**Background**

Schools and hobby clubs teach robotics at ordinary desks. They already own small controllers with four hobby-servo outputs, but have nothing cheap to move with them. We want a desktop robot arm, sold as a kit, that a beginner can build, understand and program. It should turn, reach out and down, and pick up small objects. About 2,000 kits a year are planned.

**Goals**

- Carry a 20 g object, up to 20 mm across.
- Reach at least 130 mm out from the turning axis, and turn through at least 160°.
- Standing free on a desk, pick up that object from the desk top at least 70 mm from the turning axis, in some part of the turning range. For full reach it may be fastened down.
- Let students see how the joints and drives work.
- Go together with hand tools; glue is acceptable. A worn-out motor must be replaceable without breaking anything.

**Constraints**

- Base no larger than 80 x 80 mm, loose leads not counted.
- Mass at most 150 g, without controller and supply.
- Fastens to the schools' 2 mm panels, which have four holes for M3 screws on a 60 mm square.
- Runs from the existing controller: four channels with 50 Hz pulses, a 5 V rail rated at 3 A, and three-pin headers at 2.54 mm pitch.
- Used indoors, in dry rooms, in short lessons.
- Parts for one kit cost at most €12, motors included. One-time tooling costs at most €1,500.

## Design

Four channels mean four motors, so I spend them on turning, shoulder, elbow and claw. None is left for a wrist: the claw's pitch follows from shoulder and elbow together. The 3 A rail picks the motor class. A 9 g micro servo draws 0.7 A stalled, so four draw 2.8 A; a standard-size servo typically takes 1 A or more by itself. The micro servo stalls at 0.18 N m, and I allow 0.12 N m in work. It brings its own gearing, position sensor, lead and three-way plug. I specify it in a translucent case, as an opaque one would hide the gears from the students.

**What 20 g does to a small arm**

I set the links at 60 mm between axes and put the grip 94 mm ahead of the elbow and 19 mm above it. The shoulder axis lies 6.3 mm ahead of the turning axis. With the links at their lowest, 35° above level, the grip reaches 6.3 + 60 cos 35° + 95.6 = 151 mm.

For the loads I take 16 g for the links, 25 g for the elbow box with its servo and 26 g for the claw, screws included. With 44 g for the base and 26 g for the shoulder box, the arm comes to 137 g. The shoulder then holds (16 x 25 + 25 x 55 + 26 x 96 + 20 x 145) g mm, or 0.07 N m. The elbow holds 0.03 N m. Both are well under 0.12. The base lifts nothing; it only accelerates about 0.0008 kg m², which 0.12 N m brings to 500°/s in under a tenth of a second.

The alternative is to keep the elbow servo down at the base and work the elbow through push rods. That takes 9 g off a 55 mm lever, which is 0.005 N m, and adds rods and pivots to buy, fit and adjust. The shoulder doesn't need the help, so each servo sits at its own joint, where students can see what it does.

Tipping is the harder case. At full reach over one side, the empty arm's centre of mass lies about 35 mm from the turning axis, while the feet stand only 30 mm from the plate's middle. It tips, and no base within 80 mm cures that with the load on. So full reach is for the fastened arm. Free-standing, I fold it: links at 51°, 50° between links and forearm, claw pointing steeply down. The grip is then 80 mm out and 10 mm above the desk. The centre of mass is (16 x 25 + 25 x 44 + 26 x 59 + 20 x 80)/157 = 30 mm from the axis. Straight ahead that is on the edge, but the feet's square is 42 mm deep at its corners. Turned 50° to the left, the arm has about 11 mm in hand.

**Flat sheet, and what it asks**

There are fifteen shapes to make. Even at €2,000 a mould, injection moulding would cost €30,000 against a €1,500 limit. Laser-cut sheet needs no tools. Plywood would hide the works; clear tinted acrylic shows them and cuts with a clean edge. It is brittle, so I keep stresses low, drill 1.7 mm pilots for the 2 mm tapping screws, and tighten M3 to only 0.12 N m. Nearly everything is 3 mm extruded sheet, ordered to ±0.15 mm. The box slots are 3.2 mm wide, which still takes the thickest sheet. After cutting, the pivot and hub bores are reamed, the pilots drilled, and the plates of the boxes annealed for cementing.

**Getting the turning servo off the desk**

The base plate is 71 mm square, with four M3 x 10 screws as feet on the 60 mm square. Below their nuts, 4.6 mm of thread remains: enough for a 2 mm panel and a 2.4 mm nut. The four panel nuts come on the feet, run up under the foot nuts, so that they don't get lost. The screws still stand out 2.2 mm below them, and the free arm rests on their tips.

The base servo hangs by its ears from a small deck. Cemented walls could carry that deck, at two more plates or more. Two M3 x 28 screws, 42 mm apart, do it instead. Nuts clamp them at both plates, so they act as posts with about 15 mm free between the nuts. Full reach puts 0.076 N m on them; leaning forward, each takes half, and 38 N mm on a 2.4 mm thread core is 28 MPa, which is little for steel. Their low slotted heads pass 1 mm under the turning box, and their tips end 0.2 mm above the seating faces of the foot nuts. Nuts of 2.15 mm on 2.85 mm sheet, both within tolerance, would let them touch a panel, so 4.9 mm of thread must stand out below the base plate's top, not the 5.2 mm modelled.

A turntable bearing would relieve the servo, but costs money and height. I let the servo's own short bush take the tilting moment. That is a real weak spot.

**Two links that must stay parallel**

One link on one spline would carry the forearm about 25 mm off to the side and twist the servo's bush. Two links straddle the boxes instead. The far link is driven at the shoulder and idles at the elbow; the near link does the opposite. One shape serves both.

They stay parallel only if both boxes add up to the same width. From a servo wall's inner face to its link is 8.8 mm. The shoulder box is 33 mm inside, with wall and one spacer (6 mm) on the idle side: 47.8 mm. The elbow box is 30 mm inside, with wall and two spacers (9 mm): also 47.8 mm. A 29.6 mm tall servo can still be drawn back inside the 30 mm box and out through its open end, once the idle stud is removed.

Each idle pivot is an M3 screw locked in the link by a nut. It turns in a 3.1 mm reamed bore in the wall, between a spacer and a flanged lock nut with 0.05 mm of end play. Over the 8 mm flange, that lets the joint rock less than 0.4°.

The horn's hub passes through the driven plate, and its arm lies on the outer face. On a link, one tapping screw 11.4 mm from the axis carries the torque: 0.18/0.0114 = 16 N at stall.

**A claw from one motor**

A fixed jaw with one moving finger would grip harder, but would push the object sideways on the desk. I gear two fingers together: module 0.7, 25 teeth to the full circle, pivots 17.5 mm apart. Each jaw presses with 0.12/(2 x 0.0514) = 1.2 N. Holding 20 g takes a friction coefficient of about 0.08. On a 20 mm object the faces splay by about 10° each, which, with the claw pointing down, asks for about 0.26 in all; notched faces help. The servo is sent 2.3° past shut to take up backlash.

The claw servo hangs under its plate with the gear cover in a close keyhole, because that sets the gear centres.

**Building it, and the leads**

Feet first, then the deck with its servo and posts. The two-armed horn is screwed to the shoulder floor and pressed on the spline. Each box is put together round its servo wall and closed with a pivot wall that already carries its link. When both links swing freely, acrylic cement is run into the tabs of the annealed plates. That cement is a solvent whose vapour doesn't belong among pupils, so both boxes must come ready cemented, with the servos fitted through the open ends as in a repair. This adds labour, and whether beginners can reach the nuts has to be tried. The leads hang outside in loose coils, which follow the joints without clips but can snag. Before release they must be tried over the full ranges, and clipped where they catch.

**Against the brief**

- Payload of 20 g: met on torque, 0.07 of 0.12 N m at the shoulder. Grip on a 20 mm object: to be tested.
- Reach: met, 151 mm against 130 mm, fastened down. Turning: 180° is free in the model, against 160°; the servo's own travel on the controller's pulses has to be measured.
- Free-standing pick: met at 80 mm, with the base turned 35° to 65° to the left and the arm moved gently. At best 11 mm in hand on 157 g resists only 0.017 N m, so a jerk of the shoulder can rock it; the controller must ramp its pulses, at a rate still to be worked out. Elsewhere it may tip.
- Visible works: met, through translucent plates and open-ended boxes for the joints, and translucent cases for the motors' own gears. A sample of the servo in that case has to show that its size and torque match.
- Hand tools and glue: missed, as pupils can't be given the cement and the fitting of ready cemented boxes isn't worked out. That takes an order in which servo, ear nuts and idle pivot go in through an end 18 mm high, and a trial of whether beginners can reach the nuts there; the ear nuts need tweezers. Motor replacement: met for servos less than 30 mm tall, such as the one chosen; some 9 g types are taller and don't pass through the elbow box.
- Base: met, 71 mm square.
- Mass: met; the pieces add up to about 137 g of the 150 g, and sheet at its thickest adds under 4 g.
- Panel: met at 2 mm once the posts are reset, with the four extra nuts that come on the feet. The arm tips at full reach without them; they add about 1.4 g.
- Controller: channels and plugs met. Current isn't settled: 2.8 A with all four servos stalled, which leaves only 0.2 A; the sample must stay below 0.75 A at 5 V.
- Cost: not costed. Untooled sheet, repeated shapes, one servo type and no turntable bearing serve it. Quotes must be set against the €12. Tooling: no moulds; any jigs must be quoted against the €1,500.
- Dry rooms: met, with acrylic and zinc-plated steel. Short lessons: not shown; a gripping claw keeps its servo loaded, so its heating must be measured.

These stay open: nothing holds the arm when power is cut, so it may sag, and the schools must be asked whether that will do. With shoulder and elbow both low, the controller must keep the claw off the base and desk, by limits not yet worked out. Wear of the base servo's bush, and of the acrylic bores that turn on screw threads, is to be tested.

The model that follows still closes each box round its servo before cementing. Next:

1. Settle the cementing and the price; both hold up release.
2. Check a sample of the servo in its translucent case for size, torque, travel, current and heating; this holds it up too.

design.py (build123d, millimetres) builds the pieces and their assembly, and ends with product, the parts list, where each made piece names the folder of its shop programs. Its other words: bodies: what moves as one, the first standing still; joins: how the copies of a body hold; joints: a tree, each at 0 in the pose drawn; stops: copies that meet at the end of a range; couples: gears, screws, belts and cables; cables: drawn only; order: each copy with the way it comes from, and how far; show: about six seconds of the product at work; carries: the load of its use; yearly: how many are made in a year; spec: the ratings, loads, sizes and flows of such a product; drives: what moves each axis; tools: tool points with their payload.

FILE: design.py
"""Desktop robot arm kit: laser-cut acrylic plates and four 9 g micro servos."""
import math

from build123d import *


# ---- Pose, degrees
BASE_ANGLE = 2  # to the left of straight ahead
SHOULDER_ANGLE = 122  # links, up from straight ahead
ELBOW_ANGLE = 61  # between links and forearm
BASE_RANGE = (-90, 90)
SHOULDER_RANGE = (35, 155)
ELBOW_RANGE = (40, 160)
CLAW_SHUT = -28.7
CLAW_RANGE = (-31, 60)  # the servo is sent past shut, to take up the backlash and pinch; it opens to the last tooth of the sectors

# ---- Sheet and holes
SHEET, THIN_SHEET = 3, 2  # extruded acrylic, which holds its thickness
SHEET_TOLERANCE = 0.15  # either way, as ordered
M3_HOLE = 3.3
M2_HOLE = 2.3
PILOT_D = 1.7  # for the 2 mm tapping screws: 0.85 d, as acrylic is brittle
PIVOT_BORE, HUB_BORE = 3.1, 7  # reamed, for an M3 stud and for a horn's hub
INSIDE_R = 0.5
PLAY = 0.2  # on each side of a servo in its window
END_ROOM = 0.3  # at each end of it, so that a case of 23 fits too
LEAD_IN = 0.3  # on splines and hubs

# ---- Micro servo, 9 g class: heights from its bottom, body along +x from the shaft
SERVO_L, SERVO_W, SERVO_H, SERVO_R = 22.6, 12, 22.6, 1
SHAFT_OFFSET = 5.3  # from the middle of the body
EAR_SPAN, EAR_Z, EAR_T = 32.4, 16.1, 2.5
EAR_PITCH, EAR_HOLE, EAR_SLIT = 28, 2.1, 1.1
EAR_TOP = EAR_Z + EAR_T
COVER_D, COVER_TOP = 11.6, 26.8  # gear cover
BUMP_D, BUMP_X = 5.6, 5.8  # over the gear pin
SEAM_Z, SEAM = (5.2, 15.6), 0.2  # bottom cover, body and lid
CASE_SCREW_D, CASE_SCREW_INSET = 2.2, 1.6
OUTLET_Z, OUTLET_W, OUTLET_H, OUTLET_DEPTH = 5.2, 4.4, 1.6, 1.5
NECK_D, GEAR_D, GEAR_Z, GEAR_T = 4.8, 9.6, 22.4, 3  # output gear and its neck in the lid's bush
BUSH_PLAY = 0.1
SPLINE_D, SPLINE_ROOT_D, SPLINE_TEETH, SPLINE_TOP = 4.8, 4.3, 20, 29.6  # the 20-tooth micro servo spline
SHAFT_THREAD_DEPTH = 5.2
SERVO_STALL, SERVO_RATED, SERVO_SPEED = 0.18, 0.12, 500  # N m and deg/s at 4.8 V
PAYLOAD = 0.02
WINDOW_L, WINDOW_W = SERVO_L + 2 * END_ROOM, SERVO_W + 2 * PLAY

# ---- Horns: the hub passes through the driven plate, the arm lies on its outer face
HUB_PLAY = 0.05  # a push fit in the plate
HUB_D, HUB_Z = HUB_BORE - HUB_PLAY, 27.4
HORN_T, HORN_WEB, HORN_RECESS_D = 1.6, 0.8, 4.8
HORN_ROOT_W, HORN_TIP_D, HORN_L = 6, 4.4, 14.8
HORN_HOLE_D = 1.2
HORN_SCREW_HOLE = 2  # the hole that takes the screw is drilled out, so that the screw draws the plate up to the arm
HORN_HOLES = [5.1 + 2.1 * k for k in range(5)]
LINK_SCREW_R, FINGER_SCREW_R = HORN_HOLES[3], HORN_HOLES[4]
DRIVEN_Z = HUB_Z  # inner face of a driven plate, from the servo's bottom: flush with the hub
HORN_Z = DRIVEN_Z + SHEET
BASE_HORN_ANGLE = 60

# ---- Base and deck
BASE_SIDE, BASE_R, FOOT_PITCH = 71, 8, 60
BASE_TOP = 10  # the length of the foot screws
DECK_L, DECK_W, DECK_R = 36, 51, 9
# The deck stands on two bare screws, whose low heads pass 1 under the turning walls. Each is a post that bends no plate:
# head and nut grip the deck, a nut and a thin nut the base plate
DECK_SCREW_PITCH = 42
SERVO_GAP = 1.2  # the base servo hangs from the deck, so high that the posts end 0.2 above the foot nuts' faces
DECK_Z = BASE_TOP + SERVO_GAP + EAR_TOP

# ---- Shoulder box and elbow box
BOX_L, WALL_H, WALL_R, LIP = 37, 30, 3, 3
SHOULDER_INSIDE, ELBOW_INSIDE = 33, 30  # between the walls
PLATE_Z = WALL_H / 2 - LIP  # outer faces of top and floor, from the box's middle
TAB_L, TAB_CHAMFER = 20, 0.4
SLOT_L, SLOT_W, SLOT_R = TAB_L + 0.15, SHEET + 0.2, 0.1  # close on the tabs, with the corners that the beam leaves
AXIS_X, AXIS_Z = 6.3, 0.9  # the joint's axis, from the middle of a wall
SPARE_D, SPARE_PITCH = 3.8, 28.6  # empty holes at both ends of tops and floors
ACCESS_D = 5.6  # driver holes over the base horn's screws, for repairs; two of the three are clear only with the shoulder servo out
TONGUE_L, TONGUE_W = 9.3, 22

# ---- Links and idle pivots
LINK_PITCH, LINK_W, LINK_R = 60, 15, 3
LINK_HORN_END, LINK_IDLE_END = 7.2, 5
# An idle pivot is a stud, locked in its link or finger by a nut, that turns in a reamed bore of the wall or claw plate.
# That plate runs between a spacer, which lies round the nut, and the flange of a lock nut
SPACER_D, SPACER_BORE = 10, 6.5
END_PLAY = 0.05  # the lock nut is run home and eased a tenth of a turn

# ---- Claw plate: x forward from the finger pivots, y across from their middle
CLAW_X = 36  # from the middle of the elbow box
LUG_X, LUG_Y, LUG_R = 15.5, 6, 1.5
MOUNT_X, MOUNT_PITCH = 12.2, 7.2
STRIP_W, STRIP_FROM, STRIP_TO = 12.4, 17, 32.5
NOSE_Y, NOSE_R = -13.8, 6
FINGER_Z = DRIVEN_Z - SERVO_H  # underside of the fingers, from the underside of the claw plate
COVER_PLAY = 0.1  # on each side of the servo's gear cover, which sets the gears' centres
EAR_SPACER = (M2_HOLE, 4, SERVO_H - EAR_TOP)  # bore, diameter, length: between the claw servo's ears and the plate

# ---- Fingers: x forward, y outward
MODULE, TEETH, PRESSURE_ANGLE, BACKLASH = 0.7, 25, 20, 0.2
SECTOR = (-6, 5)  # teeth ahead of and behind the line of centres
PIVOT_PITCH = MODULE * TEETH
ROOT_R = PIVOT_PITCH / 2 - 1.25 * MODULE
TOOTH_ROOT_R = 0.3 * MODULE
FINGER_W, NECK_L, NECK_ANGLE, SHANK_L = 6, 18.3, 46, 15.7
JAW_PITCH, JAW_ANGLE, JAW_W, BOSS_D = 19, 19, 4, 7
PAD_HEEL, PAD_TIP, PAD_TIP_W = (-1, -3.5), (5, -2.6), 1.2  # gripping face, from the outer jaw screw
PAD_NOTCHES, NOTCH_DEPTH = 4, 0.4

# ---- Screws and nuts: d, head diameter, head height (nuts: d, across flats, height)
# On acrylic, M3 is tightened to 0.12 N m and M2 to 0.05. The ear nuts are held with tweezers, on the open plate.
M3_PAN, M2_PAN = (3, 5.6, 2.4), (2, 4, 1.6)  # ISO 7045
M3_SLOTTED, M2_SLOTTED = (3, 6, 1.8), (2, 4, 1.2)  # DIN 85
M3_NUT, M2_NUT = (3, 5.5, 2.4), (2, 4, 1.6)  # ISO 4032
M3_THIN_NUT = (3, 5.5, 1.8)  # DIN 439
LOCK_NUT_H, COLLAR_D, COLLAR_ROUND = 4.5, 5.2, 0.4  # M3, with nylon insert
LOCK_FLANGE_D, LOCK_FLANGE_T = 8, 0.7  # and a smooth flange
TAPPER, TAPPER_L, FLANGE_D, FLANGE_T = (2, 3.5, 1.6), 8, 4.8, 0.4  # washer-head tapping screw
CLAW_SCREW_L, EAR_SCREW_L, CENTRE_SCREW_L = 10, 12, 5
DECK_SCREW_L, LINK_PIVOT_L = 28, 20
FINGER_PIVOT_L = 14
FINGER_TAPPER_L = 6

# ---- Leads: a ribbon of three wires, curled into a coil, and a 3-way socket at the 2.54 mm header pitch
WIRE_D, WIRE_PITCH = 1.2, 1.3
PLUG_L, PLUG_W, PLUG_T, PLUG_PITCH = 14, 7.8, 2.6, 2.54
CAVITY, PLUG_FRONT, PIN_HOLE = 1.8, 1, 1
LATCH_FROM, LATCH_TO, LATCH_L, LATCH_W = 5, 10.2, 3.6, 1.2
CONTACT, CONTACT_FROM, PIN = 1.7, 4, 0.64
LEAD_WAYS = [  # the middle wire, at about each quarter turn of its coil
    [(-2.5, -17.5, 14.5), (-7.5, -29, 12.5), (-9, -36.5, 21), (-6, -30.5, 27.5), (-2.5, -25, 20), (-3.5, -32, 13.5), (-5, -38.5, 21.5), (0.5, -31, 29.5),
     (4, -25.5, 21), (2, -34.5, 13), (1.5, -42.5, 21), (8.5, -36.5, 29.5), (12, -29.5, 22), (6.5, -37, 13), (6.5, -46.5, 21), (15.5, -42, 29.5),
     (18, -34, 21), (17, -36.5, 16.5)],  # base servo
    [(21.5, -2.5, 49.5), (31, -13.5, 46), (28.5, -18.5, 40), (16.5, -12.5, 36), (15.5, 1, 35.5), (30.5, -1, 39.5), (44.5, -24, 43), (38.5, -29.5, 39),
     (26, -20, 35), (25.5, 0.5, 34), (40.5, -5, 36.5), (46.5, -23, 36), (37, -24, 31.5), (26, -6.5, 27), (30, 4.5, 29), (43.5, -2, 32),
     (45.5, -16, 30.5), (36.5, -16.5, 27), (33.5, -5, 26), (43, -2, 28)],  # shoulder servo
    [(-43, -7.5, 93), (-49.5, -12.5, 85), (-47, -20.5, 83.5), (-37.5, -19, 84), (-43.5, -1, 76), (-50.5, -7, 74), (-44, -23.5, 76), (-35, -20.5, 75.5),
     (-39, -5, 69.5), (-47, -11.5, 67), (-40.5, -27.5, 69.5), (-31.5, -24.5, 69), (-35.5, -8, 63), (-43, -12.5, 61.5), (-36, -29.5, 62), (-26.5, -27.5, 62),
     (-30.5, -12.5, 58), (-38, -17.5, 54.5), (-30.5, -35.5, 55.5), (-20.5, -33.5, 58), (-23.5, -19, 51.5), (-26.5, -22, 46)],  # elbow servo
    [(20, -11, 100), (24, -16.5, 95.5), (22.5, -12.5, 86), (22, -6, 88), (26, -7, 95.5), (30.5, -14.5, 91.5), (29, -9, 82.5), (29.5, -1.5, 83.5),
     (33.5, -0.5, 88.5), (38, -13, 89.5), (35.5, -14, 80), (35.5, -4, 77), (40.5, -1.5, 82), (43, -15.5, 87), (41, -19, 79.5), (40, -7.5, 71),
     (43.5, -5, 74), (46, -21.5, 82.5), (38, -25, 76), (37, -17, 63.5), (44, -17, 62), (45.5, -25, 73.5), (38, -27.5, 72), (39, -27, 63),
     (51, -33, 65), (51, -33.5, 69)],  # claw servo
]
PLUG_PLACES = [
    ((15.5, -43, 15), (-6, -16, -89)),
    ((52, -11, 32), (-7, 74, -60)),
    ((-30.5, -29.5, 43.5), (15, -43, -115)),
    ((46.5, -33.5, 72.5), (-3, 14, -178)),
]


def polar(r, angle):
    return Vector(r * math.cos(math.radians(angle)), r * math.sin(math.radians(angle)))


KNEE = polar(NECK_L, NECK_ANGLE)
JAW_ROOT = KNEE + Vector(SHANK_L, 0)
JAW_PLACE = Location(JAW_ROOT, JAW_ANGLE)
FEET = GridLocations(FOOT_PITCH, FOOT_PITCH, 2, 2).local_locations
DECK_SCREWS = GridLocations(0, DECK_SCREW_PITCH, 1, 2).local_locations
EARS = [Pos(SHAFT_OFFSET + side * EAR_PITCH / 2, 0) for side in (-1, 1)]
BASE_HORN_SCREWS = PolarLocations(LINK_SCREW_R, 2, BASE_HORN_ANGLE).local_locations
MOUNTS = [Pos(-MOUNT_X, side * MOUNT_PITCH / 2) for side in (-1, 1)]
JAW_SCREWS = [Pos(0, 0), Pos(JAW_PITCH, 0)]
BASE_SHAFT = Location((0, -SHAFT_OFFSET), 90)  # the base servo, on base plate and deck
WALL_SHAFT = Pos(-AXIS_X, AXIS_Z)  # a servo, on its wall
WALL_PIVOT = Pos(AXIS_X, AXIS_Z)  # the pivot screw opposite it
CLAW_SHAFT = Location((0, PIVOT_PITCH / 2), 90)  # the claw servo, on the claw plate
IDLE_PIVOT = Pos(0, -PIVOT_PITCH / 2)


# ---------------------------------------------------------------- sketches that several plates share
def inside_corners(builder):
    """The sharp hollow corners of the outline that is being sketched."""
    face = builder.face()
    edges = face.outer_wire().edges()
    corners = []
    for vertex in face.outer_wire().vertices():
        at = Vector(vertex)
        ways = [e % 0 if (e @ 0 - at).length < 1e-5 else -(e % 1) for e in edges if min((e @ 0 - at).length, (e @ 1 - at).length) < 1e-5]
        between = ways[0] + ways[1]
        if between.length > 0.2 and not face.is_inside(at + between.normalized() * 0.05):
            corners.append(vertex)
    return corners


def servo_seat():
    """Window and screw holes for a micro servo, about its shaft."""
    with BuildSketch() as seat:
        with Locations((SHAFT_OFFSET, 0)):
            RectangleRounded(WINDOW_L, WINDOW_W, INSIDE_R)
        with Locations(*EARS):
            Circle(M2_HOLE / 2)
    return seat.sketch


def wall_outline():
    """A box wall with the slots for top and floor."""
    with BuildSketch() as wall:
        RectangleRounded(BOX_L, WALL_H, WALL_R)
        with GridLocations(0, 2 * PLATE_Z - SHEET, 1, 2):
            RectangleRounded(SLOT_L, SLOT_W, SLOT_R, mode=Mode.SUBTRACT)
    return wall.sketch


def tabbed_outline(inside):
    """A box's top or floor: a tab on each side, with lead-ins and relieved roots."""
    with BuildSketch() as plate:
        Rectangle(TAB_L, inside + 2 * SHEET)
        chamfer(plate.vertices(), TAB_CHAMFER)
        Rectangle(BOX_L, inside)
        with GridLocations(TAB_L + 2 * INSIDE_R, inside, 2, 2):
            Circle(INSIDE_R, mode=Mode.SUBTRACT)
        with GridLocations(SPARE_PITCH, 0, 2, 1):
            Circle(SPARE_D / 2, mode=Mode.SUBTRACT)
    return plate.sketch


def tooth_outline():
    """One involute tooth on +x."""
    pitch_r = PIVOT_PITCH / 2
    base_r, tip_r = pitch_r * math.cos(math.radians(PRESSURE_ANGLE)), pitch_r + MODULE

    def involute(r):
        angle = math.acos(base_r / r)
        return math.tan(angle) - angle

    def flank(r):
        return math.degrees((math.pi * MODULE - BACKLASH) / 4 / pitch_r + involute(pitch_r) - involute(r))

    with BuildSketch() as tooth:
        with BuildLine():
            for side in (-1, 1):
                Line((0, 0), polar(base_r, side * flank(base_r)))
                ThreePointArc(*[polar(r, side * flank(r)) for r in (base_r, pitch_r, tip_r)])
            Line(polar(tip_r, -flank(tip_r)), polar(tip_r, flank(tip_r)))
        make_face()
    return tooth.sketch


def jaw_outline():
    """Two bosses on a bar; the outer one carries the notched gripping face, on -y."""
    end = Vector(JAW_PITCH, 0)
    heel, tip = end + Vector(PAD_HEEL), end + Vector(PAD_TIP)
    steps = 2 * PAD_NOTCHES
    face = [heel + (tip - heel) * (k / steps) + Vector(0, NOTCH_DEPTH * (k % 2)) for k in range(steps + 1)]
    with BuildSketch() as jaw:
        with Locations(*JAW_SCREWS):
            Circle(BOSS_D / 2)
        with Locations(end / 2):
            Rectangle(JAW_PITCH, JAW_W)
        fillet(inside_corners(jaw), INSIDE_R)
        Polygon(*face, tip - Vector(0, SHEET), heel - Vector(0, SHEET), align=None, mode=Mode.SUBTRACT)
        Polygon(*face, tip + Vector(0, PAD_TIP_W), end + polar(BOSS_D / 2, 35), end, end + polar(BOSS_D / 2, 235), align=None)
        with Locations(*JAW_SCREWS):
            Circle(M3_HOLE / 2, mode=Mode.SUBTRACT)
    return jaw.sketch


def finger_outline(phase):
    """Gear sector, neck, shank and jaw. phase: teeth from the line of centres to the nearest tooth."""
    step = 360 / TEETH
    tooth, jaw = tooth_outline(), jaw_outline()
    with BuildSketch() as arm:
        Circle(ROOT_R)
        with Locations(KNEE / 2):
            Rectangle(NECK_L, FINGER_W, rotation=NECK_ANGLE)
        with Locations(KNEE):
            Circle(FINGER_W / 2)
            Rectangle(SHANK_L, FINGER_W, align=(Align.MIN, Align.CENTER))
        fillet(inside_corners(arm), INSIDE_R)
        with Locations(*[Rot(0, 0, -90 - (k + phase) * step) for k in range(*SECTOR)]):
            add(tooth)
        fillet(inside_corners(arm), TOOTH_ROOT_R)
        with Locations(JAW_PLACE):
            add(jaw)
            with Locations(*JAW_SCREWS):
                Circle(M3_HOLE / 2, mode=Mode.SUBTRACT)
        fillet([v for v in inside_corners(arm) if (Vector(v) - JAW_ROOT).length < BOSS_D], INSIDE_R)
    return arm.sketch


# ---------------------------------------------------------------- laser-cut plates
def make_base_plate():
    with BuildPart() as plate:
        with BuildSketch():
            RectangleRounded(BASE_SIDE, BASE_SIDE, BASE_R)
            with Locations(*FEET, *DECK_SCREWS):
                Circle(M3_HOLE / 2, mode=Mode.SUBTRACT)
        extrude(amount=SHEET)
    return plate.part


def make_deck():
    seat = servo_seat()
    with BuildPart() as deck:
        with BuildSketch():
            RectangleRounded(DECK_L, DECK_W, DECK_R)
            with Locations(*DECK_SCREWS):
                Circle(M3_HOLE / 2, mode=Mode.SUBTRACT)
            with Locations(BASE_SHAFT):
                add(seat, mode=Mode.SUBTRACT)
        extrude(amount=SHEET)
    return deck.part


def make_servo_wall():
    outline, seat = wall_outline(), servo_seat()
    with BuildPart() as wall:
        with BuildSketch():
            add(outline)
            with Locations(WALL_SHAFT):
                add(seat, mode=Mode.SUBTRACT)
        extrude(amount=SHEET)
    return wall.part


def make_pivot_wall():
    with BuildPart() as wall:
        extrude(wall_outline(), amount=SHEET)
        with Locations(WALL_PIVOT * Pos(0, 0, SHEET)):
            Hole(PIVOT_BORE / 2)
    return wall.part


def make_shoulder_floor():
    with BuildPart() as floor:
        extrude(tabbed_outline(SHOULDER_INSIDE), amount=SHEET)
        with Locations((0, 0, SHEET)):
            Hole(HUB_BORE / 2)  # seat of the base horn
            with Locations(*BASE_HORN_SCREWS):
                Hole(PILOT_D / 2)
    return floor.part


def make_shoulder_top():
    with BuildPart() as top:
        extrude(tabbed_outline(SHOULDER_INSIDE), amount=SHEET)
        with Locations((0, 0, SHEET)):
            with Locations(Pos(0, 0), *BASE_HORN_SCREWS):
                Hole(ACCESS_D / 2)
    return top.part


def make_elbow_floor():
    with BuildPart() as floor:
        extrude(tabbed_outline(ELBOW_INSIDE), amount=SHEET)
    return floor.part


def make_elbow_top():
    outline = tabbed_outline(ELBOW_INSIDE)
    with BuildPart() as top:
        with BuildSketch() as plan:
            add(outline)
            with Locations((BOX_L / 2, 0)):
                Rectangle(TONGUE_L, TONGUE_W, align=(Align.MIN, Align.CENTER))
            fillet(inside_corners(plan), INSIDE_R)
            with Locations((CLAW_X, 0)), Locations(*MOUNTS):
                Circle(M3_HOLE / 2, mode=Mode.SUBTRACT)
        extrude(amount=SHEET)
    return top.part


def make_link():
    with BuildPart() as link:
        with BuildSketch():
            with Locations((-LINK_HORN_END, 0)):
                RectangleRounded(LINK_HORN_END + LINK_PITCH + LINK_IDLE_END, LINK_W, LINK_R, align=(Align.MIN, Align.CENTER))
            Circle(HUB_BORE / 2, mode=Mode.SUBTRACT)
            with Locations((LINK_SCREW_R, 0)):
                Circle(PILOT_D / 2, mode=Mode.SUBTRACT)
            with Locations((LINK_PITCH, 0)):
                Circle(M3_HOLE / 2, mode=Mode.SUBTRACT)
        extrude(amount=SHEET)
    return link.part


def make_link_spacer(thickness=SHEET):
    with BuildPart() as spacer:
        with BuildSketch():
            Circle(SPACER_D / 2)
            Circle(SPACER_BORE / 2, mode=Mode.SUBTRACT)
        extrude(amount=thickness)
    return spacer.part


def make_finger_spacer():
    return make_link_spacer(THIN_SHEET)


def make_claw_plate():
    half = [(LUG_X, -LUG_Y), (LUG_X, LUG_Y), (STRIP_W / 2, STRIP_FROM), (STRIP_W / 2, STRIP_TO)]
    with BuildSketch() as keyhole:
        Circle(COVER_D / 2 + COVER_PLAY)
        with Locations((BUMP_X, 0)):
            Circle(BUMP_D / 2 + PLAY)
    with BuildPart() as plate:
        with BuildSketch() as plan:
            Polygon((0, NOSE_Y), *half, *[(-x, y) for x, y in reversed(half)], align=None)
            fillet(plan.vertices().sort_by(Axis.Y)[1:], LUG_R)
            fillet(plan.vertices().sort_by(Axis.Y)[0], NOSE_R)
            with GridLocations(2 * MOUNT_X, MOUNT_PITCH, 2, 2):  # the front pair stays empty
                Circle(M3_HOLE / 2, mode=Mode.SUBTRACT)
            with Locations(IDLE_PIVOT):
                Circle(PIVOT_BORE / 2, mode=Mode.SUBTRACT)
            with Locations(CLAW_SHAFT):
                add(keyhole.sketch, mode=Mode.SUBTRACT)
                with Locations(*EARS):
                    Circle(M2_HOLE / 2, mode=Mode.SUBTRACT)
        extrude(amount=SHEET)
    return plate.part


def make_driven_finger():
    with BuildPart() as finger:
        extrude(finger_outline(0), amount=SHEET)
        with Locations((0, 0, SHEET)):
            Hole(HUB_BORE / 2)
            with Locations(polar(FINGER_SCREW_R, NECK_ANGLE)):
                Hole(PILOT_D / 2)
    return finger.part


def make_idle_finger():
    with BuildPart() as finger:
        extrude(finger_outline(0.5), amount=SHEET)
        with Locations((0, 0, SHEET)):
            Hole(PIVOT_BORE / 2)
    return finger.part


def make_jaw():
    with BuildPart() as jaw:
        extrude(jaw_outline(), amount=SHEET)
    return jaw.part


# ---------------------------------------------------------------- bought: servo and horns
def spline_outline():
    with BuildSketch() as spline:
        Polygon(*[polar((SPLINE_ROOT_D if k % 2 else SPLINE_D) / 2, k * 180 / SPLINE_TEETH) for k in range(2 * SPLINE_TEETH)], align=None)
    return spline.sketch


def make_servo_case():
    """Lid, body and bottom cover as one. Motor, gear train, potentiometer and driver board come inside it."""
    with BuildPart() as case:
        with BuildSketch(), Locations((SHAFT_OFFSET, 0)):
            RectangleRounded(SERVO_L, SERVO_W, SERVO_R)
        extrude(amount=SERVO_H)
        with BuildSketch(Plane.XY.offset(EAR_Z)), Locations((SHAFT_OFFSET, 0)):
            RectangleRounded(EAR_SPAN, SERVO_W, SERVO_R / 2)
            with GridLocations(EAR_PITCH, 0, 2, 1):
                Circle(EAR_HOLE / 2, mode=Mode.SUBTRACT)
            with GridLocations(EAR_SPAN, 0, 2, 1):
                Rectangle(EAR_SPAN - EAR_PITCH, EAR_SLIT, mode=Mode.SUBTRACT)
        extrude(amount=EAR_T)
        with BuildSketch(Plane.XY.offset(SERVO_H)):
            Circle(COVER_D / 2)
            with Locations((BUMP_X, 0)):
                Circle(BUMP_D / 2)
        extrude(amount=COVER_TOP - SERVO_H)
        chamfer(case.edges().group_by(Axis.Z)[-1], 2 * SEAM)
        with BuildSketch(*[Plane.XY.offset(z) for z in SEAM_Z]), Locations((SHAFT_OFFSET, 0)):
            Rectangle(EAR_SPAN, 2 * SERVO_W)
            RectangleRounded(SERVO_L - 2 * SEAM, SERVO_W - 2 * SEAM, SERVO_R - SEAM, mode=Mode.SUBTRACT)
        extrude(amount=SEAM, mode=Mode.SUBTRACT)
        with BuildSketch(), Locations((SHAFT_OFFSET, 0)):  # heads of the four case screws
            with GridLocations(SERVO_L - 2 * CASE_SCREW_INSET, SERVO_W - 2 * CASE_SCREW_INSET, 2, 2):
                Circle(CASE_SCREW_D / 2 + SEAM)
                Circle(CASE_SCREW_D / 2, mode=Mode.SUBTRACT)
                Rectangle(CASE_SCREW_D - 3 * SEAM, 2 * SEAM)
                Rectangle(2 * SEAM, CASE_SCREW_D - 3 * SEAM)
        extrude(amount=3 * SEAM, mode=Mode.SUBTRACT)
        with Locations((SHAFT_OFFSET - SERVO_L / 2, 0, OUTLET_Z)):  # the lead's outlet
            Box(2 * OUTLET_DEPTH, OUTLET_W, OUTLET_H, mode=Mode.SUBTRACT)
        with BuildSketch(Plane.XY.offset(GEAR_Z - BUSH_PLAY / 2)):
            Circle((GEAR_D + BUSH_PLAY) / 2 + PLAY)
        extrude(amount=GEAR_T + BUSH_PLAY, mode=Mode.SUBTRACT)
        with BuildSketch(Plane.XY.offset(GEAR_Z)):  # the bush
            Circle((NECK_D + BUSH_PLAY) / 2)
        extrude(amount=COVER_TOP - GEAR_Z, mode=Mode.SUBTRACT)
    return case.part


def make_servo_output():
    spline = spline_outline()
    with BuildPart() as output:
        with BuildSketch(Plane.XY.offset(GEAR_Z)):
            Circle(GEAR_D / 2)
        extrude(amount=GEAR_T)
        with BuildSketch(Plane.XY.offset(GEAR_Z)):
            Circle(NECK_D / 2)
        extrude(amount=COVER_TOP - GEAR_Z)
        with BuildSketch(Plane.XY.offset(COVER_TOP)):
            add(spline)
        extrude(amount=SPLINE_TOP - COVER_TOP)
        with BuildSketch(Plane.XZ), Locations((SPLINE_D / 2, SPLINE_TOP)):  # lead-in
            RegularPolygon(LEAD_IN, 4)
        revolve(axis=Axis.Z, mode=Mode.SUBTRACT)
        with Locations((0, 0, SPLINE_TOP)):
            Hole(M2_PAN[0] / 2, SHAFT_THREAD_DEPTH)
    return output.part


def make_horn(arms=1, screw_r=LINK_SCREW_R):
    """Drawn on the servo's axis, at its height."""
    spline, top = spline_outline(), HORN_Z + HORN_T
    with BuildSketch() as arm:
        Polygon((0, -HORN_ROOT_W / 2), (HORN_L, -HORN_TIP_D / 2), (HORN_L, HORN_TIP_D / 2), (0, HORN_ROOT_W / 2), align=None)
        with Locations((HORN_L, 0)):
            Circle(HORN_TIP_D / 2)
        with Locations(*[(x, 0) for x in HORN_HOLES]):
            Circle(HORN_HOLE_D / 2, mode=Mode.SUBTRACT)
        with Locations((screw_r, 0)):
            Circle(HORN_SCREW_HOLE / 2, mode=Mode.SUBTRACT)
    with BuildPart() as horn:
        with BuildSketch(Plane.XY.offset(HUB_Z)):
            Circle(HUB_D / 2)
        extrude(amount=top - HUB_Z)
        chamfer(horn.edges().sort_by(Axis.Z)[0], LEAD_IN)
        with BuildSketch(Plane.XY.offset(top)), PolarLocations(0, arms):
            add(arm.sketch)
        extrude(amount=-HORN_T)
        with BuildSketch(Plane.XY.offset(HUB_Z)):
            add(spline)
        extrude(amount=SPLINE_TOP - HUB_Z, mode=Mode.SUBTRACT)
        with Locations((0, 0, top)):
            CounterBoreHole(M2_HOLE / 2, HORN_RECESS_D / 2, top - SPLINE_TOP - HORN_WEB)
    return horn.part


# ---------------------------------------------------------------- bought: screws and nuts
def make_screw(size, length, slotted=False, flange=False):
    """Pan head on z = 0, shank down. The washer-head screw has a point."""
    d, head_d, head_h = size
    point = 0.7 * d if flange else 0.12 * d
    rim, crown = (head_d / 2, (0.6 if slotted else 0.45) * head_h), ((0.39 if slotted else 0.28) * head_d, head_h)
    with BuildPart() as screw:
        with BuildSketch(Plane.XZ):
            with BuildLine():
                Polyline((0, head_h), (0, -length), (d / 2 - point * (0.6 if flange else 1), -length), (d / 2, point - length), (d / 2, 0), (head_d / 2, 0), rim)
                TangentArc(rim, crown, tangent=(0, 1) if slotted else (-0.25, 1))
                Line(crown, (0, head_h))
            make_face()
        revolve(axis=Axis.Z)
        if flange:
            Cylinder(FLANGE_D / 2, FLANGE_T, align=(Align.CENTER, Align.CENTER, Align.MIN))
        with BuildSketch(Plane.XZ, *([] if slotted else [Plane.YZ])), Locations((0, head_h)):
            if slotted:
                Rectangle(0.27 * d, head_h)
            else:
                Polygon((-0.27 * head_d, 0), (-0.08 * head_d, -0.6 * head_h), (0.08 * head_d, -0.6 * head_h), (0.27 * head_d, 0), align=None)
        extrude(amount=head_d if slotted else 0.12 * d, both=True, mode=Mode.SUBTRACT)
    return screw.part


def make_nut(size):
    d, flats, height = size
    edge = 0.14 * height
    with BuildPart() as nut:
        with BuildSketch(Plane.XZ):
            Polygon((d / 2, 0), (flats / 2, 0), (0.6 * flats, edge), (0.6 * flats, height - edge), (flats / 2, height), (d / 2, height), align=None)
        revolve(axis=Axis.Z)
        with BuildSketch():
            RegularPolygon(flats / 2, 6, major_radius=False)
        extrude(amount=height, mode=Mode.INTERSECT)
    return nut.part


def make_lock_nut():
    """Flange, hexagon and the collar that holds the nylon ring."""
    d, _, height = M3_NUT
    hexagon = make_nut(M3_NUT)
    with BuildPart() as nut:
        Cylinder(LOCK_FLANGE_D / 2, LOCK_FLANGE_T, align=(Align.CENTER, Align.CENTER, Align.MIN))
        with Locations((0, 0, LOCK_FLANGE_T)):
            add(hexagon)
        with BuildSketch(Plane.XY.offset(LOCK_FLANGE_T + height)):
            Circle(COLLAR_D / 2)
        extrude(amount=LOCK_NUT_H - LOCK_FLANGE_T - height)
        fillet(nut.faces().sort_by(Axis.Z)[-1].edges(), COLLAR_ROUND)
        Hole(d / 2)
    return nut.part


def make_ring(size):
    """A plain spacer."""
    bore, diameter, length = size
    with BuildPart() as ring:
        with BuildSketch():
            Circle(diameter / 2)
            Circle(bore / 2, mode=Mode.SUBTRACT)
        extrude(amount=length)
    return ring.part


# ---------------------------------------------------------------- bought: the leads' plugs
def make_plug():
    """The wires enter at x = 0; the latches lie on +z."""
    ways = GridLocations(0, PLUG_PITCH, 1, 3).local_locations
    with BuildPart() as plug:
        Box(PLUG_L, PLUG_W, PLUG_T, align=(Align.MIN, Align.CENTER, Align.CENTER))
        with Locations(*ways):
            Box(PLUG_L - PLUG_FRONT, CAVITY, CAVITY, align=(Align.MIN, Align.CENTER, Align.CENTER), mode=Mode.SUBTRACT)
            Box(PLUG_L, PIN_HOLE, PIN_HOLE, align=(Align.MIN, Align.CENTER, Align.CENTER), mode=Mode.SUBTRACT)
        chamfer(plug.faces().sort_by(Axis.X)[-1].inner_wires().edges(), PIN_HOLE / 3)
        with BuildSketch(), Locations(*ways), Locations((LATCH_FROM, 0)):
            Rectangle(LATCH_TO - LATCH_FROM, CAVITY, align=(Align.MIN, Align.CENTER))
            Rectangle(LATCH_L, LATCH_W, align=(Align.MIN, Align.CENTER), mode=Mode.SUBTRACT)
        extrude(amount=PLUG_T, mode=Mode.SUBTRACT)
    return plug.part


def make_contact():
    """Crimped socket for a 0.64 mm square pin; the latch stands behind its lance."""
    with BuildPart() as contact:
        with BuildSketch(Plane.YZ.offset(CONTACT_FROM)):
            Rectangle(CONTACT, CONTACT)
        extrude(amount=PLUG_L - PLUG_FRONT - CONTACT_FROM)
        with BuildSketch(Plane.YZ.offset(PLUG_L - PLUG_FRONT)):
            Rectangle(PIN, PIN)
        extrude(amount=-LATCH_L - PLUG_FRONT, mode=Mode.SUBTRACT)
        with Locations((LATCH_FROM + LATCH_L, 0, 0)):
            Box(LATCH_TO - LATCH_FROM - LATCH_L - PLAY, LATCH_W, PLUG_T / 2 - PLAY / 2, align=(Align.MIN, Align.CENTER, Align.MIN))
    return contact.part


# ---------------------------------------------------------------- frames
def up(z):
    return Pos(0, 0, z)


def turn(angle):
    return Rot(0, 0, angle)


def wall_frame(box, inside, side):
    """On the inner face of a box's wall: y up, z outward."""
    return box * Plane((0, side * inside / 2, 0), x_dir=(-side, 0, 0), z_dir=(0, side, 0)).location

FLIP = Rot(180, 0, 0)
LINK_STANDOFF = DRIVEN_Z - EAR_TOP  # a link's inner face, from the inner face of its servo wall
SHOULDER_STANDOFF = 2 * SHEET  # the same at the shoulder's idle pivot: wall and spacer
ELBOW_STANDOFF = 3 * SHEET  # and at the elbow's: wall and two spacers, each round a nut
ELBOW_SHIFT = (ELBOW_INSIDE - SHOULDER_INSIDE) / 2 + LINK_STANDOFF - SHOULDER_STANDOFF

BASE_SERVO = up(BASE_TOP + SERVO_GAP) * BASE_SHAFT
TURRET = Pos(BASE_SERVO.position) * turn(BASE_ANGLE)
SHOULDER_BOX = TURRET * up(DRIVEN_Z + PLATE_Z)
SHOULDER = SHOULDER_BOX * Pos(AXIS_X, 0, AXIS_Z)
ELBOW = SHOULDER * Rot(0, -SHOULDER_ANGLE, 0) * Pos(LINK_PITCH, ELBOW_SHIFT, 0) * Rot(0, 180 - ELBOW_ANGLE, 0)
ELBOW_BOX = ELBOW * Pos(AXIS_X, 0, -AXIS_Z)
CLAW = ELBOW_BOX * Pos(CLAW_X, 0, PLATE_Z)

SERVO_WALLS = [wall_frame(SHOULDER_BOX, SHOULDER_INSIDE, 1), wall_frame(ELBOW_BOX, ELBOW_INSIDE, -1)]
PIVOT_WALLS = [wall_frame(SHOULDER_BOX, SHOULDER_INSIDE, -1), wall_frame(ELBOW_BOX, ELBOW_INSIDE, 1)]
SHOULDER_PIVOT, ELBOW_PIVOT = [wall * WALL_PIVOT for wall in PIVOT_WALLS]
SHOULDER_SERVO, ELBOW_SERVO = [wall * WALL_SHAFT * up(-EAR_TOP) for wall in SERVO_WALLS]
CLAW_SERVO = CLAW * CLAW_SHAFT * up(-SERVO_H)
SERVOS = [BASE_SERVO, SHOULDER_SERVO, ELBOW_SERVO, CLAW_SERVO]

BASE_HORN = TURRET * turn(BASE_HORN_ANGLE)
SHOULDER_HORN = SHOULDER_SERVO * turn(180 - SHOULDER_ANGLE)
ELBOW_HORN = ELBOW_SERVO * turn(-ELBOW_ANGLE)
DRIVEN_FINGER = CLAW * Pos(0, PIVOT_PITCH / 2, FINGER_Z)
CLAW_HORN = DRIVEN_FINGER * up(-DRIVEN_Z) * turn(NECK_ANGLE)
HORNS = [BASE_HORN, SHOULDER_HORN, ELBOW_HORN, CLAW_HORN]
FINGER_PIVOT = CLAW * IDLE_PIVOT
IDLE_FINGER = FINGER_PIVOT * up(SHEET + THIN_SHEET + SHEET) * FLIP
SHOULDER_STUD, ELBOW_STUD = SHOULDER_PIVOT * up(SHOULDER_STANDOFF), ELBOW_PIVOT * up(ELBOW_STANDOFF)  # on the links' inner faces
JAWS = [DRIVEN_FINGER * JAW_PLACE * up(SHEET), IDLE_FINGER * JAW_PLACE * up(-SHEET)]
JAW_HEADS = [JAWS[0] * hole * up(SHEET) for hole in JAW_SCREWS] + [JAWS[1] * hole * FLIP for hole in JAW_SCREWS]
JAW_SLOTS = (-45, 20, -30, 85)
PAD_MIDDLE = Pos(JAW_PITCH, 0) * Pos((Vector(PAD_HEEL) + Vector(PAD_TIP)) / 2)
GRIP = DRIVEN_FINGER * turn(CLAW_SHUT) * JAW_PLACE * PAD_MIDDLE * up(SHEET)  # between the shut jaws

PLUGS = [Location(*place) for place in PLUG_PLACES]
CONTACTS = [plug * Pos(0, k * PLUG_PITCH) for plug in PLUGS for k in (-1, 0, 1)]


if __name__ == "__main__":
    servo_wall, pivot_wall, link, link_spacer, jaw = make_servo_wall(), make_pivot_wall(), make_link(), make_link_spacer(), make_jaw()
    servo_case, servo_output, horn, plug, contact = make_servo_case(), make_servo_output(), make_horn(), make_plug(), make_contact()
    m3_nut, m2_nut, thin_nut, lock_nut, ear_spacer = make_nut(M3_NUT), make_nut(M2_NUT), make_nut(M3_THIN_NUT), make_lock_nut(), make_ring(EAR_SPACER)
    foot_screw, pivot_screw, centre_screw = make_screw(M3_PAN, BASE_TOP), make_screw(M3_PAN, LINK_PIVOT_L), make_screw(M2_PAN, CENTRE_SCREW_L)
    ear_screw, deck_screw = make_screw(M2_SLOTTED, EAR_SCREW_L, slotted=True), make_screw(M3_SLOTTED, DECK_SCREW_L, slotted=True)
    claw_screw, horn_screw = make_screw(M3_SLOTTED, CLAW_SCREW_L, slotted=True), make_screw(TAPPER, TAPPER_L, flange=True)
    assembly = Compound(children=[
        up(BASE_TOP - SHEET) * make_base_plate(),  # Base plate-1
        up(DECK_Z) * make_deck(),  # Deck-1
        SHOULDER_BOX * up(-PLATE_Z) * make_shoulder_floor(),  # Shoulder floor-1
        SHOULDER_BOX * up(PLATE_Z - SHEET) * make_shoulder_top(),  # Shoulder top-1
        ELBOW_BOX * up(-PLATE_Z) * make_elbow_floor(),  # Elbow floor-1
        ELBOW_BOX * up(PLATE_Z - SHEET) * make_elbow_top(),  # Elbow top-1
        *[wall * servo_wall for wall in SERVO_WALLS],  # Servo wall
        *[wall * pivot_wall for wall in PIVOT_WALLS],  # Pivot wall
        *[at * up(DRIVEN_Z) * link for at in (SHOULDER_HORN, ELBOW_HORN)],  # Link
        *[at * FLIP * link_spacer for at in (SHOULDER_STUD, ELBOW_STUD, ELBOW_STUD * up(-SHEET))],  # Link spacer
        FINGER_PIVOT * up(SHEET) * make_finger_spacer(),  # Finger spacer-1
        CLAW * make_claw_plate(),  # Claw plate-1
        DRIVEN_FINGER * make_driven_finger(),  # Driven finger-1
        IDLE_FINGER * make_idle_finger(),  # Idle finger-1
        *[at * jaw for at in JAWS],  # Jaw
        *[at * servo_case for at in SERVOS],  # Servo case
        *[at * servo_output for at in HORNS],  # Servo output
        BASE_HORN * make_horn(arms=2),  # Two-armed horn-1
        *[at * horn for at in (SHOULDER_HORN, ELBOW_HORN)],  # Horn
        CLAW_HORN * make_horn(screw_r=FINGER_SCREW_R),  # Finger horn-1
        *[at * up(SPLINE_TOP + HORN_WEB) * centre_screw for at in HORNS],  # Centre screw
        *[TURRET * at * up(HORN_Z + HORN_T) * horn_screw for at in BASE_HORN_SCREWS],  # Horn screw
        *[at * Pos(LINK_SCREW_R, 0, HORN_Z + HORN_T) * horn_screw for at in (SHOULDER_HORN, ELBOW_HORN)],  # Horn screw
        CLAW_HORN * Pos(FINGER_SCREW_R, 0, HORN_Z + HORN_T) * make_screw(TAPPER, FINGER_TAPPER_L, flange=True),  # Finger horn screw-1
        *[at * ear * up(EAR_TOP + SHEET) * turn(90) * ear_screw for at in SERVOS[:3] for ear in EARS],  # Ear screw
        *[CLAW_SERVO * ear * up(SERVO_H + SHEET) * ear_screw for ear in EARS],  # Ear screw
        *[CLAW_SERVO * ear * up(EAR_TOP) * ear_spacer for ear in EARS],  # Ear spacer
        *[at * ear * up(EAR_Z) * FLIP * m2_nut for at in SERVOS for ear in EARS],  # Ear nut
        *[at * up(BASE_TOP) * foot_screw for at in FEET],  # Foot screw
        *[at * up(DECK_Z + SHEET) * deck_screw for at in DECK_SCREWS],  # Deck screw
        *[at * up(BASE_TOP - SHEET) * FLIP * m3_nut for at in FEET],  # Foot nut
        *[at * up(BASE_TOP - SHEET - M3_NUT[2]) * FLIP * m3_nut for at in FEET],  # Panel nut
        *[at * up(z) * m3_nut for z in (DECK_Z - M3_NUT[2], BASE_TOP) for at in DECK_SCREWS],  # Deck nut
        *[at * up(SHEET) * pivot_screw for at in (SHOULDER_STUD, ELBOW_STUD)],  # Pivot screw
        *[at * FLIP * m3_nut for at in (SHOULDER_STUD, ELBOW_STUD, ELBOW_STUD * up(-M3_NUT[2]))],  # Pivot nut
        IDLE_FINGER * FLIP * turn(70) * make_screw(M3_SLOTTED, FINGER_PIVOT_L, slotted=True),  # Finger pivot screw-1
        *[at * thin_nut for at in (IDLE_FINGER * up(SHEET), *[hole * up(BASE_TOP - SHEET) * FLIP for hole in DECK_SCREWS])],  # Thin nut
        *[at * up(-END_PLAY) * FLIP * lock_nut for at in (SHOULDER_PIVOT, ELBOW_PIVOT, FINGER_PIVOT)],  # Lock nut
        *[CLAW * at * up(SHEET) * claw_screw for at in MOUNTS],  # Claw screw
        *[at * turn(slot) * claw_screw for at, slot in zip(JAW_HEADS, JAW_SLOTS)],  # Claw screw
        *[CLAW * at * up(-SHEET) * FLIP * m3_nut for at in MOUNTS],  # Claw nut
        *[at * up(-2 * SHEET) * FLIP * m3_nut for at in JAW_HEADS],  # Claw nut
        *[at * plug for at in PLUGS],  # Plug
        *[at * contact for at in CONTACTS],  # Plug contact
    ])


# ---------------------------------------------------------------- product
def xyz(vector):
    return [round(v, 3) for v in vector]


def way(frame, *direction):
    return xyz((frame * Pos(*direction)).position - frame.position)


def copies(name, *numbers):
    return [f"{name}-{n}" for n in numbers]


def plug_of(n):
    return [f"Plug-{n}", *copies("Plug contact", 3 * n - 2, 3 * n - 1, 3 * n)]


def wire(n, k, finish, servo_body, coil_body):
    """Wire k (-1, 0 or 1) of servo n's lead, from the outlet to its contact. The ribbon lies along its coil's axis."""
    outlet, plug = SERVOS[n - 1] * Pos(SHAFT_OFFSET - SERVO_L / 2, 0, OUTLET_Z), PLUGS[n - 1]
    middle = [outlet.position, *map(Vector, LEAD_WAYS[n - 1]), plug.position]
    across = [Vector(way(outlet, 0, -WIRE_PITCH, 0))]
    for step in [(b - a).cross(c - b).normalized() * WIRE_PITCH for a, b, c in zip(middle, middle[1:], middle[2:])] + [Vector(way(plug, 0, PLUG_PITCH, 0))]:
        across.append(step if step.dot(across[-1]) > 0 else -step)
    leaves, enters = Vector(way(outlet, -1, 0, 0)), Vector(way(plug, *AHEAD))
    curve = Edge.make_spline([p + step * k for p, step in zip(middle, across)], tangents=[leaves, enters], scale=False)
    count = 4 * len(middle)
    stations = [(curve @ 0 - leaves * OUTLET_DEPTH, leaves), *[(curve @ (i / count), curve % (i / count)) for i in range(count + 1)], (curve @ 1 + enters * CONTACT_FROM, enters)]
    return {"d": WIRE_D, "finish": finish, "through": [[servo_body if i < 3 else coil_body, xyz(p), xyz(d)] for i, (p, d) in enumerate(stations) if servo_body == coil_body or i not in FREE_SPAN]}


def put(names, frame, direction, travel):
    return {"put": names, "from": way(frame, *direction), "travel": travel}


def mount_servo(n, holder, *spacers):
    """On the bench: the screws stand up through the open plate, and all else is dropped over them."""
    servo, ears = SERVOS[n - 1], (2 * n - 1, 2 * n)
    return [put([holder], servo, OUT, 10), put(copies("Ear screw", *ears), servo, OUT, 15), *[put([name], servo, IN, 12) for name in spacers],
            put([f"Servo case-{n}", f"Servo output-{n}"], servo, IN, 25), put(copies("Ear nut", *ears), servo, IN, 20)]


def fit_stud(frame, screw, *stack):
    """On the bench: the screw stands up through its link or finger, and the stack is dropped over it."""
    return [put([screw], frame, OUT, 25), *[put([name], frame, IN, 25) for name in stack]]


def fit_horn(driven, horn, frame, *screws):
    return [put([driven], frame, OUT, 10), put([horn], frame, OUT, 10), put(list(screws), frame, OUT, 12)]


def fit_jaw(n):
    return [put([f"Jaw-{n}"], CLAW, OUT, 10), put(copies("Claw screw", 2 * n + 1, 2 * n + 2), CLAW, OUT, 15), put(copies("Claw nut", 2 * n + 1, 2 * n + 2), CLAW, IN, 10)]


def plate(folder, finish):
    return {"folder": folder, "material": "acrylic", "finish": finish}


def own_screw(name, d, pitch, length, grams):
    return {"bought": name, "material": "steel", "finish": "zinc steel", "grams": grams,
            "threads": [{"male": True, "d": d, "pitch": pitch, "from": [0, 0, 0], "to": [0, 0, -length]}]}


def own_nut(name, height, grams):
    return {"bought": name, "material": "steel", "finish": "zinc steel", "grams": grams,
            "threads": [{"male": False, "d": 3, "pitch": 0.5, "from": [0, 0, 0], "to": [0, 0, height]}]}


BLUE, GREEN, ORANGE = "translucent #0b2fb4 plastic", "translucent #c3dc32 plastic", "translucent #f86a24 plastic"
SERVO = "micro servo SG90 in a translucent blue case, 9 g, 29.6 tall over its spline, 4.8 to 6 V, 0.7 A stalled, 1.8 kg cm, with potentiometer, driver board and 3-wire lead"
PLUG = "servo lead plug, 3-way socket at 2.54 mm, 5 V 3 A, crimped on the lead"
LEAD_BODIES = [("base", "base"), ("shoulder box", "shoulder box"), ("forearm", "links"), ("forearm", "forearm")]  # what carries each servo, and its coil
FREE_SPAN = range(3, 9)  # the elbow's coil hangs behind the links; these stations between servo and coil bend with the elbow
WORLD, OUT, IN, AHEAD = Location(), (0, 0, 1), (0, 0, -1), (1, 0, 0)
AT_TABLE = {"shoulder": 51 - SHOULDER_ANGLE, "elbow": 50 - ELBOW_ANGLE}  # the grip 80 out and 10 above the table
HORN = "servo horn from the servo's own set, 20-tooth 4.8 mm spline"

product = {
    "name": "Acrylic desktop robot arm with four micro servos",
    "yearly": 2000,
    "pieces": {
        "Base plate": plate("base_plate", BLUE),
        "Deck": plate("deck", BLUE),
        "Shoulder floor": plate("shoulder_floor", BLUE),
        "Shoulder top": plate("shoulder_top", BLUE),
        "Elbow floor": plate("elbow_floor", BLUE),
        "Elbow top": plate("elbow_top", BLUE),
        "Servo wall": plate("servo_wall", BLUE),
        "Pivot wall": plate("pivot_wall", BLUE),
        "Link spacer": plate("link_spacer", BLUE),
        "Finger spacer": plate("finger_spacer", "clear"),
        "Link": plate("link", GREEN),
        "Claw plate": plate("claw_plate", GREEN),
        "Driven finger": plate("driven_finger", ORANGE),
        "Idle finger": plate("idle_finger", ORANGE),
        "Jaw": plate("jaw", ORANGE),
        "Servo case": {"bought": SERVO, "material": "PC", "finish": "translucent #27408f plastic", "grams": 8.7},
        "Servo output": {"bought": SERVO, "material": "acetal (POM)", "finish": "white plastic", "grams": 0.3,
                         "threads": [{"male": False, "d": 2, "pitch": 0.4, "from": [0, 0, SPLINE_TOP], "to": [0, 0, SPLINE_TOP - SHAFT_THREAD_DEPTH]}]},
        "Horn": {"bought": f"one-armed {HORN}, fourth hole drilled out", "material": "PA6", "finish": "#dcdcd2 plastic", "grams": 0.2},
        "Finger horn": {"bought": f"one-armed {HORN}, fifth hole drilled out", "material": "PA6", "finish": "#dcdcd2 plastic", "grams": 0.2},
        "Two-armed horn": {"bought": f"two-armed {HORN}, fourth holes drilled out", "material": "PA6", "finish": "#dcdcd2 plastic", "grams": 0.35},
        "Centre screw": {"bought": "ISO7045 M2x5"},
        "Horn screw": own_screw("washer-head tapping screw 2 x 8, cross recess", 2, -0.8, TAPPER_L, 0.25),
        "Finger horn screw": own_screw("washer-head tapping screw 2 x 6, cross recess", 2, -0.8, FINGER_TAPPER_L, 0.2),
        "Ear screw": own_screw("slotted pan head screw DIN 85 M2 x 12", 2, 0.4, EAR_SCREW_L, 0.33),
        "Ear spacer": {"bought": "nylon spacer for M2, 4 x 4", "material": "PA6", "finish": "white plastic", "grams": 0.04},
        "Ear nut": {"bought": "ISO4032 M2"},
        "Foot screw": {"bought": "ISO7045 M3x10"},
        "Deck screw": own_screw("slotted pan head screw DIN 85 M3 x 28", 3, 0.5, DECK_SCREW_L, 1.55),
        "Foot nut": {"bought": "ISO4032 M3"},
        "Panel nut": {"bought": "ISO4032 M3"},
        "Deck nut": {"bought": "ISO4032 M3"},
        "Lock nut": own_nut("nylon-insert lock nut M3 with smooth flange of 8", LOCK_NUT_H, 0.7),
        "Pivot screw": {"bought": "ISO7045 M3x20"},
        "Pivot nut": {"bought": "ISO4032 M3"},
        "Finger pivot screw": own_screw("slotted pan head screw DIN 85 M3 x 14", 3, 0.5, FINGER_PIVOT_L, 0.94),
        "Thin nut": own_nut("thin nut DIN 439 M3", M3_THIN_NUT[2], 0.27),
        "Claw screw": own_screw("slotted pan head screw DIN 85 M3 x 10", 3, 0.5, CLAW_SCREW_L, 0.76),
        "Claw nut": {"bought": "ISO4032 M3"},
        "Plug": {"bought": PLUG, "material": "PA6", "finish": "black plastic", "grams": 0.2},
        "Plug contact": {"bought": PLUG, "material": "phosphor bronze", "finish": "tin", "grams": 0.08},
    },
    # Coils and plugs hang free on their leads; each is listed with the body that it follows most nearly
    "bodies": {
        "base": ["Base plate-1"],
        "shoulder box": ["Shoulder floor-1", "Shoulder top-1", "Servo wall-1", "Pivot wall-1", "Servo output-1", "Two-armed horn-1", "Centre screw-1",
                         *copies("Horn screw", 1, 2), "Servo case-2", *copies("Ear screw", 3, 4), *copies("Ear nut", 3, 4), *plug_of(2)],
        "links": [*copies("Link", 1, 2), *copies("Servo output", 2, 3), *copies("Horn", 1, 2), *copies("Centre screw", 2, 3), *copies("Horn screw", 3, 4),
                  *copies("Pivot screw", 1, 2), *copies("Pivot nut", 1, 2, 3), *copies("Link spacer", 1, 2, 3), *copies("Lock nut", 1, 2), *plug_of(3)],
        "forearm": ["Elbow floor-1", "Elbow top-1", "Servo wall-2", "Pivot wall-2", *copies("Servo case", 3, 4), *copies("Ear screw", 5, 6, 7, 8),
                    *copies("Ear nut", 5, 6, 7, 8), "Claw plate-1", *copies("Ear spacer", 1, 2), *copies("Claw screw", 1, 2), *copies("Claw nut", 1, 2), *plug_of(4)],
        "driven finger": ["Driven finger-1", "Jaw-1", "Servo output-4", "Finger horn-1", "Centre screw-4", "Finger horn screw-1", *copies("Claw screw", 3, 4), *copies("Claw nut", 3, 4)],
        "idle finger": ["Idle finger-1", "Jaw-2", "Finger pivot screw-1", "Thin nut-1", "Finger spacer-1", "Lock nut-3", *copies("Claw screw", 5, 6), *copies("Claw nut", 5, 6)],
    },
    # The slots locate the walls and the plates' shoulders square them. Each box is pushed shut dry, with its servo and pivot in it;
    # acrylic cement is then run into the joints of the annealed plates. A servo is changed through the open end, with the stud out
    "joins": [[f"{box} {level}-1", f"{wall} wall-{n}", "glue"] for n, box in ((1, "Shoulder"), (2, "Elbow")) for level in ("floor", "top") for wall in ("Servo", "Pivot")],
    # Each range is free with the other joints as posed; with shoulder and elbow both low, the controller must keep the claw off the base and the table
    "joints": [
        {"name": "base", "type": "hinge", "on": "base", "moves": "shoulder box", "at": xyz((TURRET * up(COVER_TOP)).position), "axis": [0, 0, 1],
         "range": [a - BASE_ANGLE for a in BASE_RANGE]},
        {"name": "shoulder", "type": "hinge", "on": "shoulder box", "moves": "links", "at": xyz(SHOULDER.position), "axis": way(SHOULDER, 0, -1, 0),
         "range": [a - SHOULDER_ANGLE for a in SHOULDER_RANGE]},
        {"name": "elbow", "type": "hinge", "on": "links", "moves": "forearm", "at": xyz(ELBOW.position), "axis": way(ELBOW, 0, -1, 0),
         "range": [a - ELBOW_ANGLE for a in ELBOW_RANGE]},
        {"name": "claw", "type": "hinge", "on": "forearm", "moves": "driven finger", "at": xyz(DRIVEN_FINGER.position), "axis": way(CLAW, *OUT), "range": list(CLAW_RANGE)},
        {"name": "idle finger", "type": "hinge", "on": "forearm", "moves": "idle finger", "at": xyz(IDLE_FINGER.position), "axis": way(CLAW, *OUT)},
    ],
    "couples": [{"follows": "idle finger", "drive": "claw", "ratio": -1, "between": ["Idle finger-1", "Driven finger-1"]}],
    "stops": [{"joint": "claw", "at": CLAW_SHUT, "between": ["Jaw-1", "Jaw-2"]}],
    "drives": [{"joint": joint, "by": [f"Servo case-{n}", f"Servo output-{n}"], "rated": SERVO_RATED, "peak": SERVO_STALL, "speed": SERVO_SPEED, "brake": False}
               for n, joint in enumerate(("base", "shoulder", "elbow", "claw"), 1)],
    "tools": [{"on": "Claw plate-1", "at": xyz(GRIP.position), "payload_kg": PAYLOAD}],
    # One rail: 4.8 to 6 V, 3 A, from the user's supply, through the user's controller, which is no part of the kit.
    # Each servo holds its motor, potentiometer and H-bridge board, and takes 0.7 A stalled through its own lead (26 AWG)
    # and plug (3 A): brown is ground, red the rail, orange the 50 Hz command pulse.
    # Plug-1 base, Plug-2 shoulder, Plug-3 elbow, Plug-4 claw. There is no brake, switch or stop button: cutting the rail stops all four.
    "cables": [wire(n, k, finish, *bodies) for n, bodies in enumerate(LEAD_BODIES, 1)
               for k, finish in ((-1, "#4a3222 plastic"), (0, "#a82028 plastic"), (1, "#d8682c plastic"))],
    "order": [
        put(["Base plate-1"], WORLD, OUT, 20),
        put(copies("Foot screw", 1, 2, 3, 4), WORLD, OUT, 15),
        put(copies("Foot nut", 1, 2, 3, 4), WORLD, IN, 10),
        put(copies("Panel nut", 1, 2, 3, 4), WORLD, IN, 10),  # kept here until the arm is fastened down
        {"group": "deck", "steps": [
            *mount_servo(1, "Deck-1"),
            put(copies("Deck screw", 1, 2), WORLD, OUT, 35),
            put(copies("Deck nut", 1, 2), WORLD, IN, 30),
            put(copies("Deck nut", 3, 4), WORLD, IN, 10),  # both run on until 5.2 of thread stands out
        ]},
        put(["@deck"], WORLD, OUT, 30),
        put(copies("Thin nut", 2, 3), WORLD, IN, 10),
        {"group": "shoulder floor", "steps": fit_horn("Shoulder floor-1", "Two-armed horn-1", BASE_HORN, "Horn screw-1", "Horn screw-2")},
        put(["@shoulder floor"], WORLD, OUT, 15),
        put(["Centre screw-1"], WORLD, OUT, 10),
        {"group": "shoulder servo", "steps": mount_servo(2, "Servo wall-1")},
        put(["@shoulder servo"], SHOULDER_SERVO, OUT, 40),
        put(["Shoulder top-1"], SHOULDER_SERVO, IN, 10),
        {"group": "forearm", "steps": [
            *mount_servo(3, "Servo wall-2"),
            put(["Elbow floor-1"], ELBOW_SERVO, IN, 10),
            put(["Elbow top-1"], ELBOW_SERVO, IN, 10),
            {"group": "claw", "steps": [
                put(["Idle finger-1"], CLAW, OUT, 10),
                *fit_jaw(2),
                {"group": "claw servo", "steps": mount_servo(4, "Claw plate-1", *copies("Ear spacer", 1, 2))},
                *fit_stud(CLAW, "Finger pivot screw-1", "Thin nut-1", "Finger spacer-1", "@claw servo", "Lock nut-3"),
            ]},
            put(["@claw"], CLAW, OUT, 30),
            put(copies("Claw screw", 1, 2), CLAW, OUT, 15),
            put(copies("Claw nut", 1, 2), CLAW, IN, 6),
            {"group": "driven finger", "steps": [*fit_horn("Driven finger-1", "Finger horn-1", CLAW, "Finger horn screw-1"), *fit_jaw(1)]},
            put(["@driven finger"], CLAW, OUT, 10),
            put(["Centre screw-4"], CLAW, OUT, 10),
            {"group": "far link", "steps": [
                *fit_horn("Link-1", "Horn-1", SHOULDER_HORN, "Horn screw-3"),
                *fit_stud(ELBOW_PIVOT, "Pivot screw-2", *copies("Pivot nut", 2, 3), *copies("Link spacer", 2, 3), "Pivot wall-2", "Lock nut-2"),
            ]},
            put(["@far link"], ELBOW_PIVOT, OUT, 15),
        ]},
        put(["@forearm"], SHOULDER_HORN, OUT, 15),
        put(["Centre screw-2"], SHOULDER_HORN, OUT, 10),
        {"group": "near link", "steps": [
            put(["Link-2"], SHOULDER_PIVOT, OUT, 10),
            *fit_stud(SHOULDER_PIVOT, "Pivot screw-1", "Pivot nut-1", "Link spacer-1", "Pivot wall-1", "Lock nut-1"),
        ]},
        put(["@near link"], SHOULDER_PIVOT, OUT, 15),
        put(["Horn-2"], ELBOW_HORN, OUT, 10),  # through the link, on to the spline
        put(["Horn screw-4", "Centre screw-3"], ELBOW_HORN, OUT, 12),
        *[put(plug_of(n), PLUGS[n - 1], AHEAD, 5) for n in (1, 2, 3, 4)],  # the plugs come crimped on the servos' leads and go in with them
    ],
    "show": [
        {"move": {"base": 33, "claw": 20}, "seconds": 0.6},
        {"move": AT_TABLE, "seconds": 1.1},
        {"move": {"claw": CLAW_SHUT}, "seconds": 0.5},
        {"move": {"base": 48, "shoulder": -20, "elbow": 5}, "seconds": 1.1},
        {"move": {"base": 63, **AT_TABLE}, "seconds": 1.2},
        {"move": {"claw": 20}, "seconds": 0.4},
        {"move": {"base": -30, "shoulder": -10, "elbow": 45}, "seconds": 1.4},
        {"move": {"base": 0, "shoulder": 0, "elbow": 0, "claw": 0}, "seconds": 0.8},
    ],
    # Standing free, it bears the payload at any base and elbow angle with the links between 100 and 120 degrees,
    # and down to the table within 80 of its axis with the base 35 to 65 degrees to the left. At full reach it tips, even empty.
    # For the whole range it is fastened down. It then seats on its four foot nuts, as nothing else hangs so low:
    # the panel nuts come off, the feet pass a panel of 2 mm, and the nuts go back on below it;
    # a thicker board takes screws that are longer by as much
    "carries": [{"on": ["Jaw-1", "Jaw-2"], "newtons": round(9.81 * PAYLOAD, 2)}],
    "spec": {"grams": 137, "volts": 5, "mates": [["Base plate-1", f"holes {FOOT_PITCH}"]]},
}
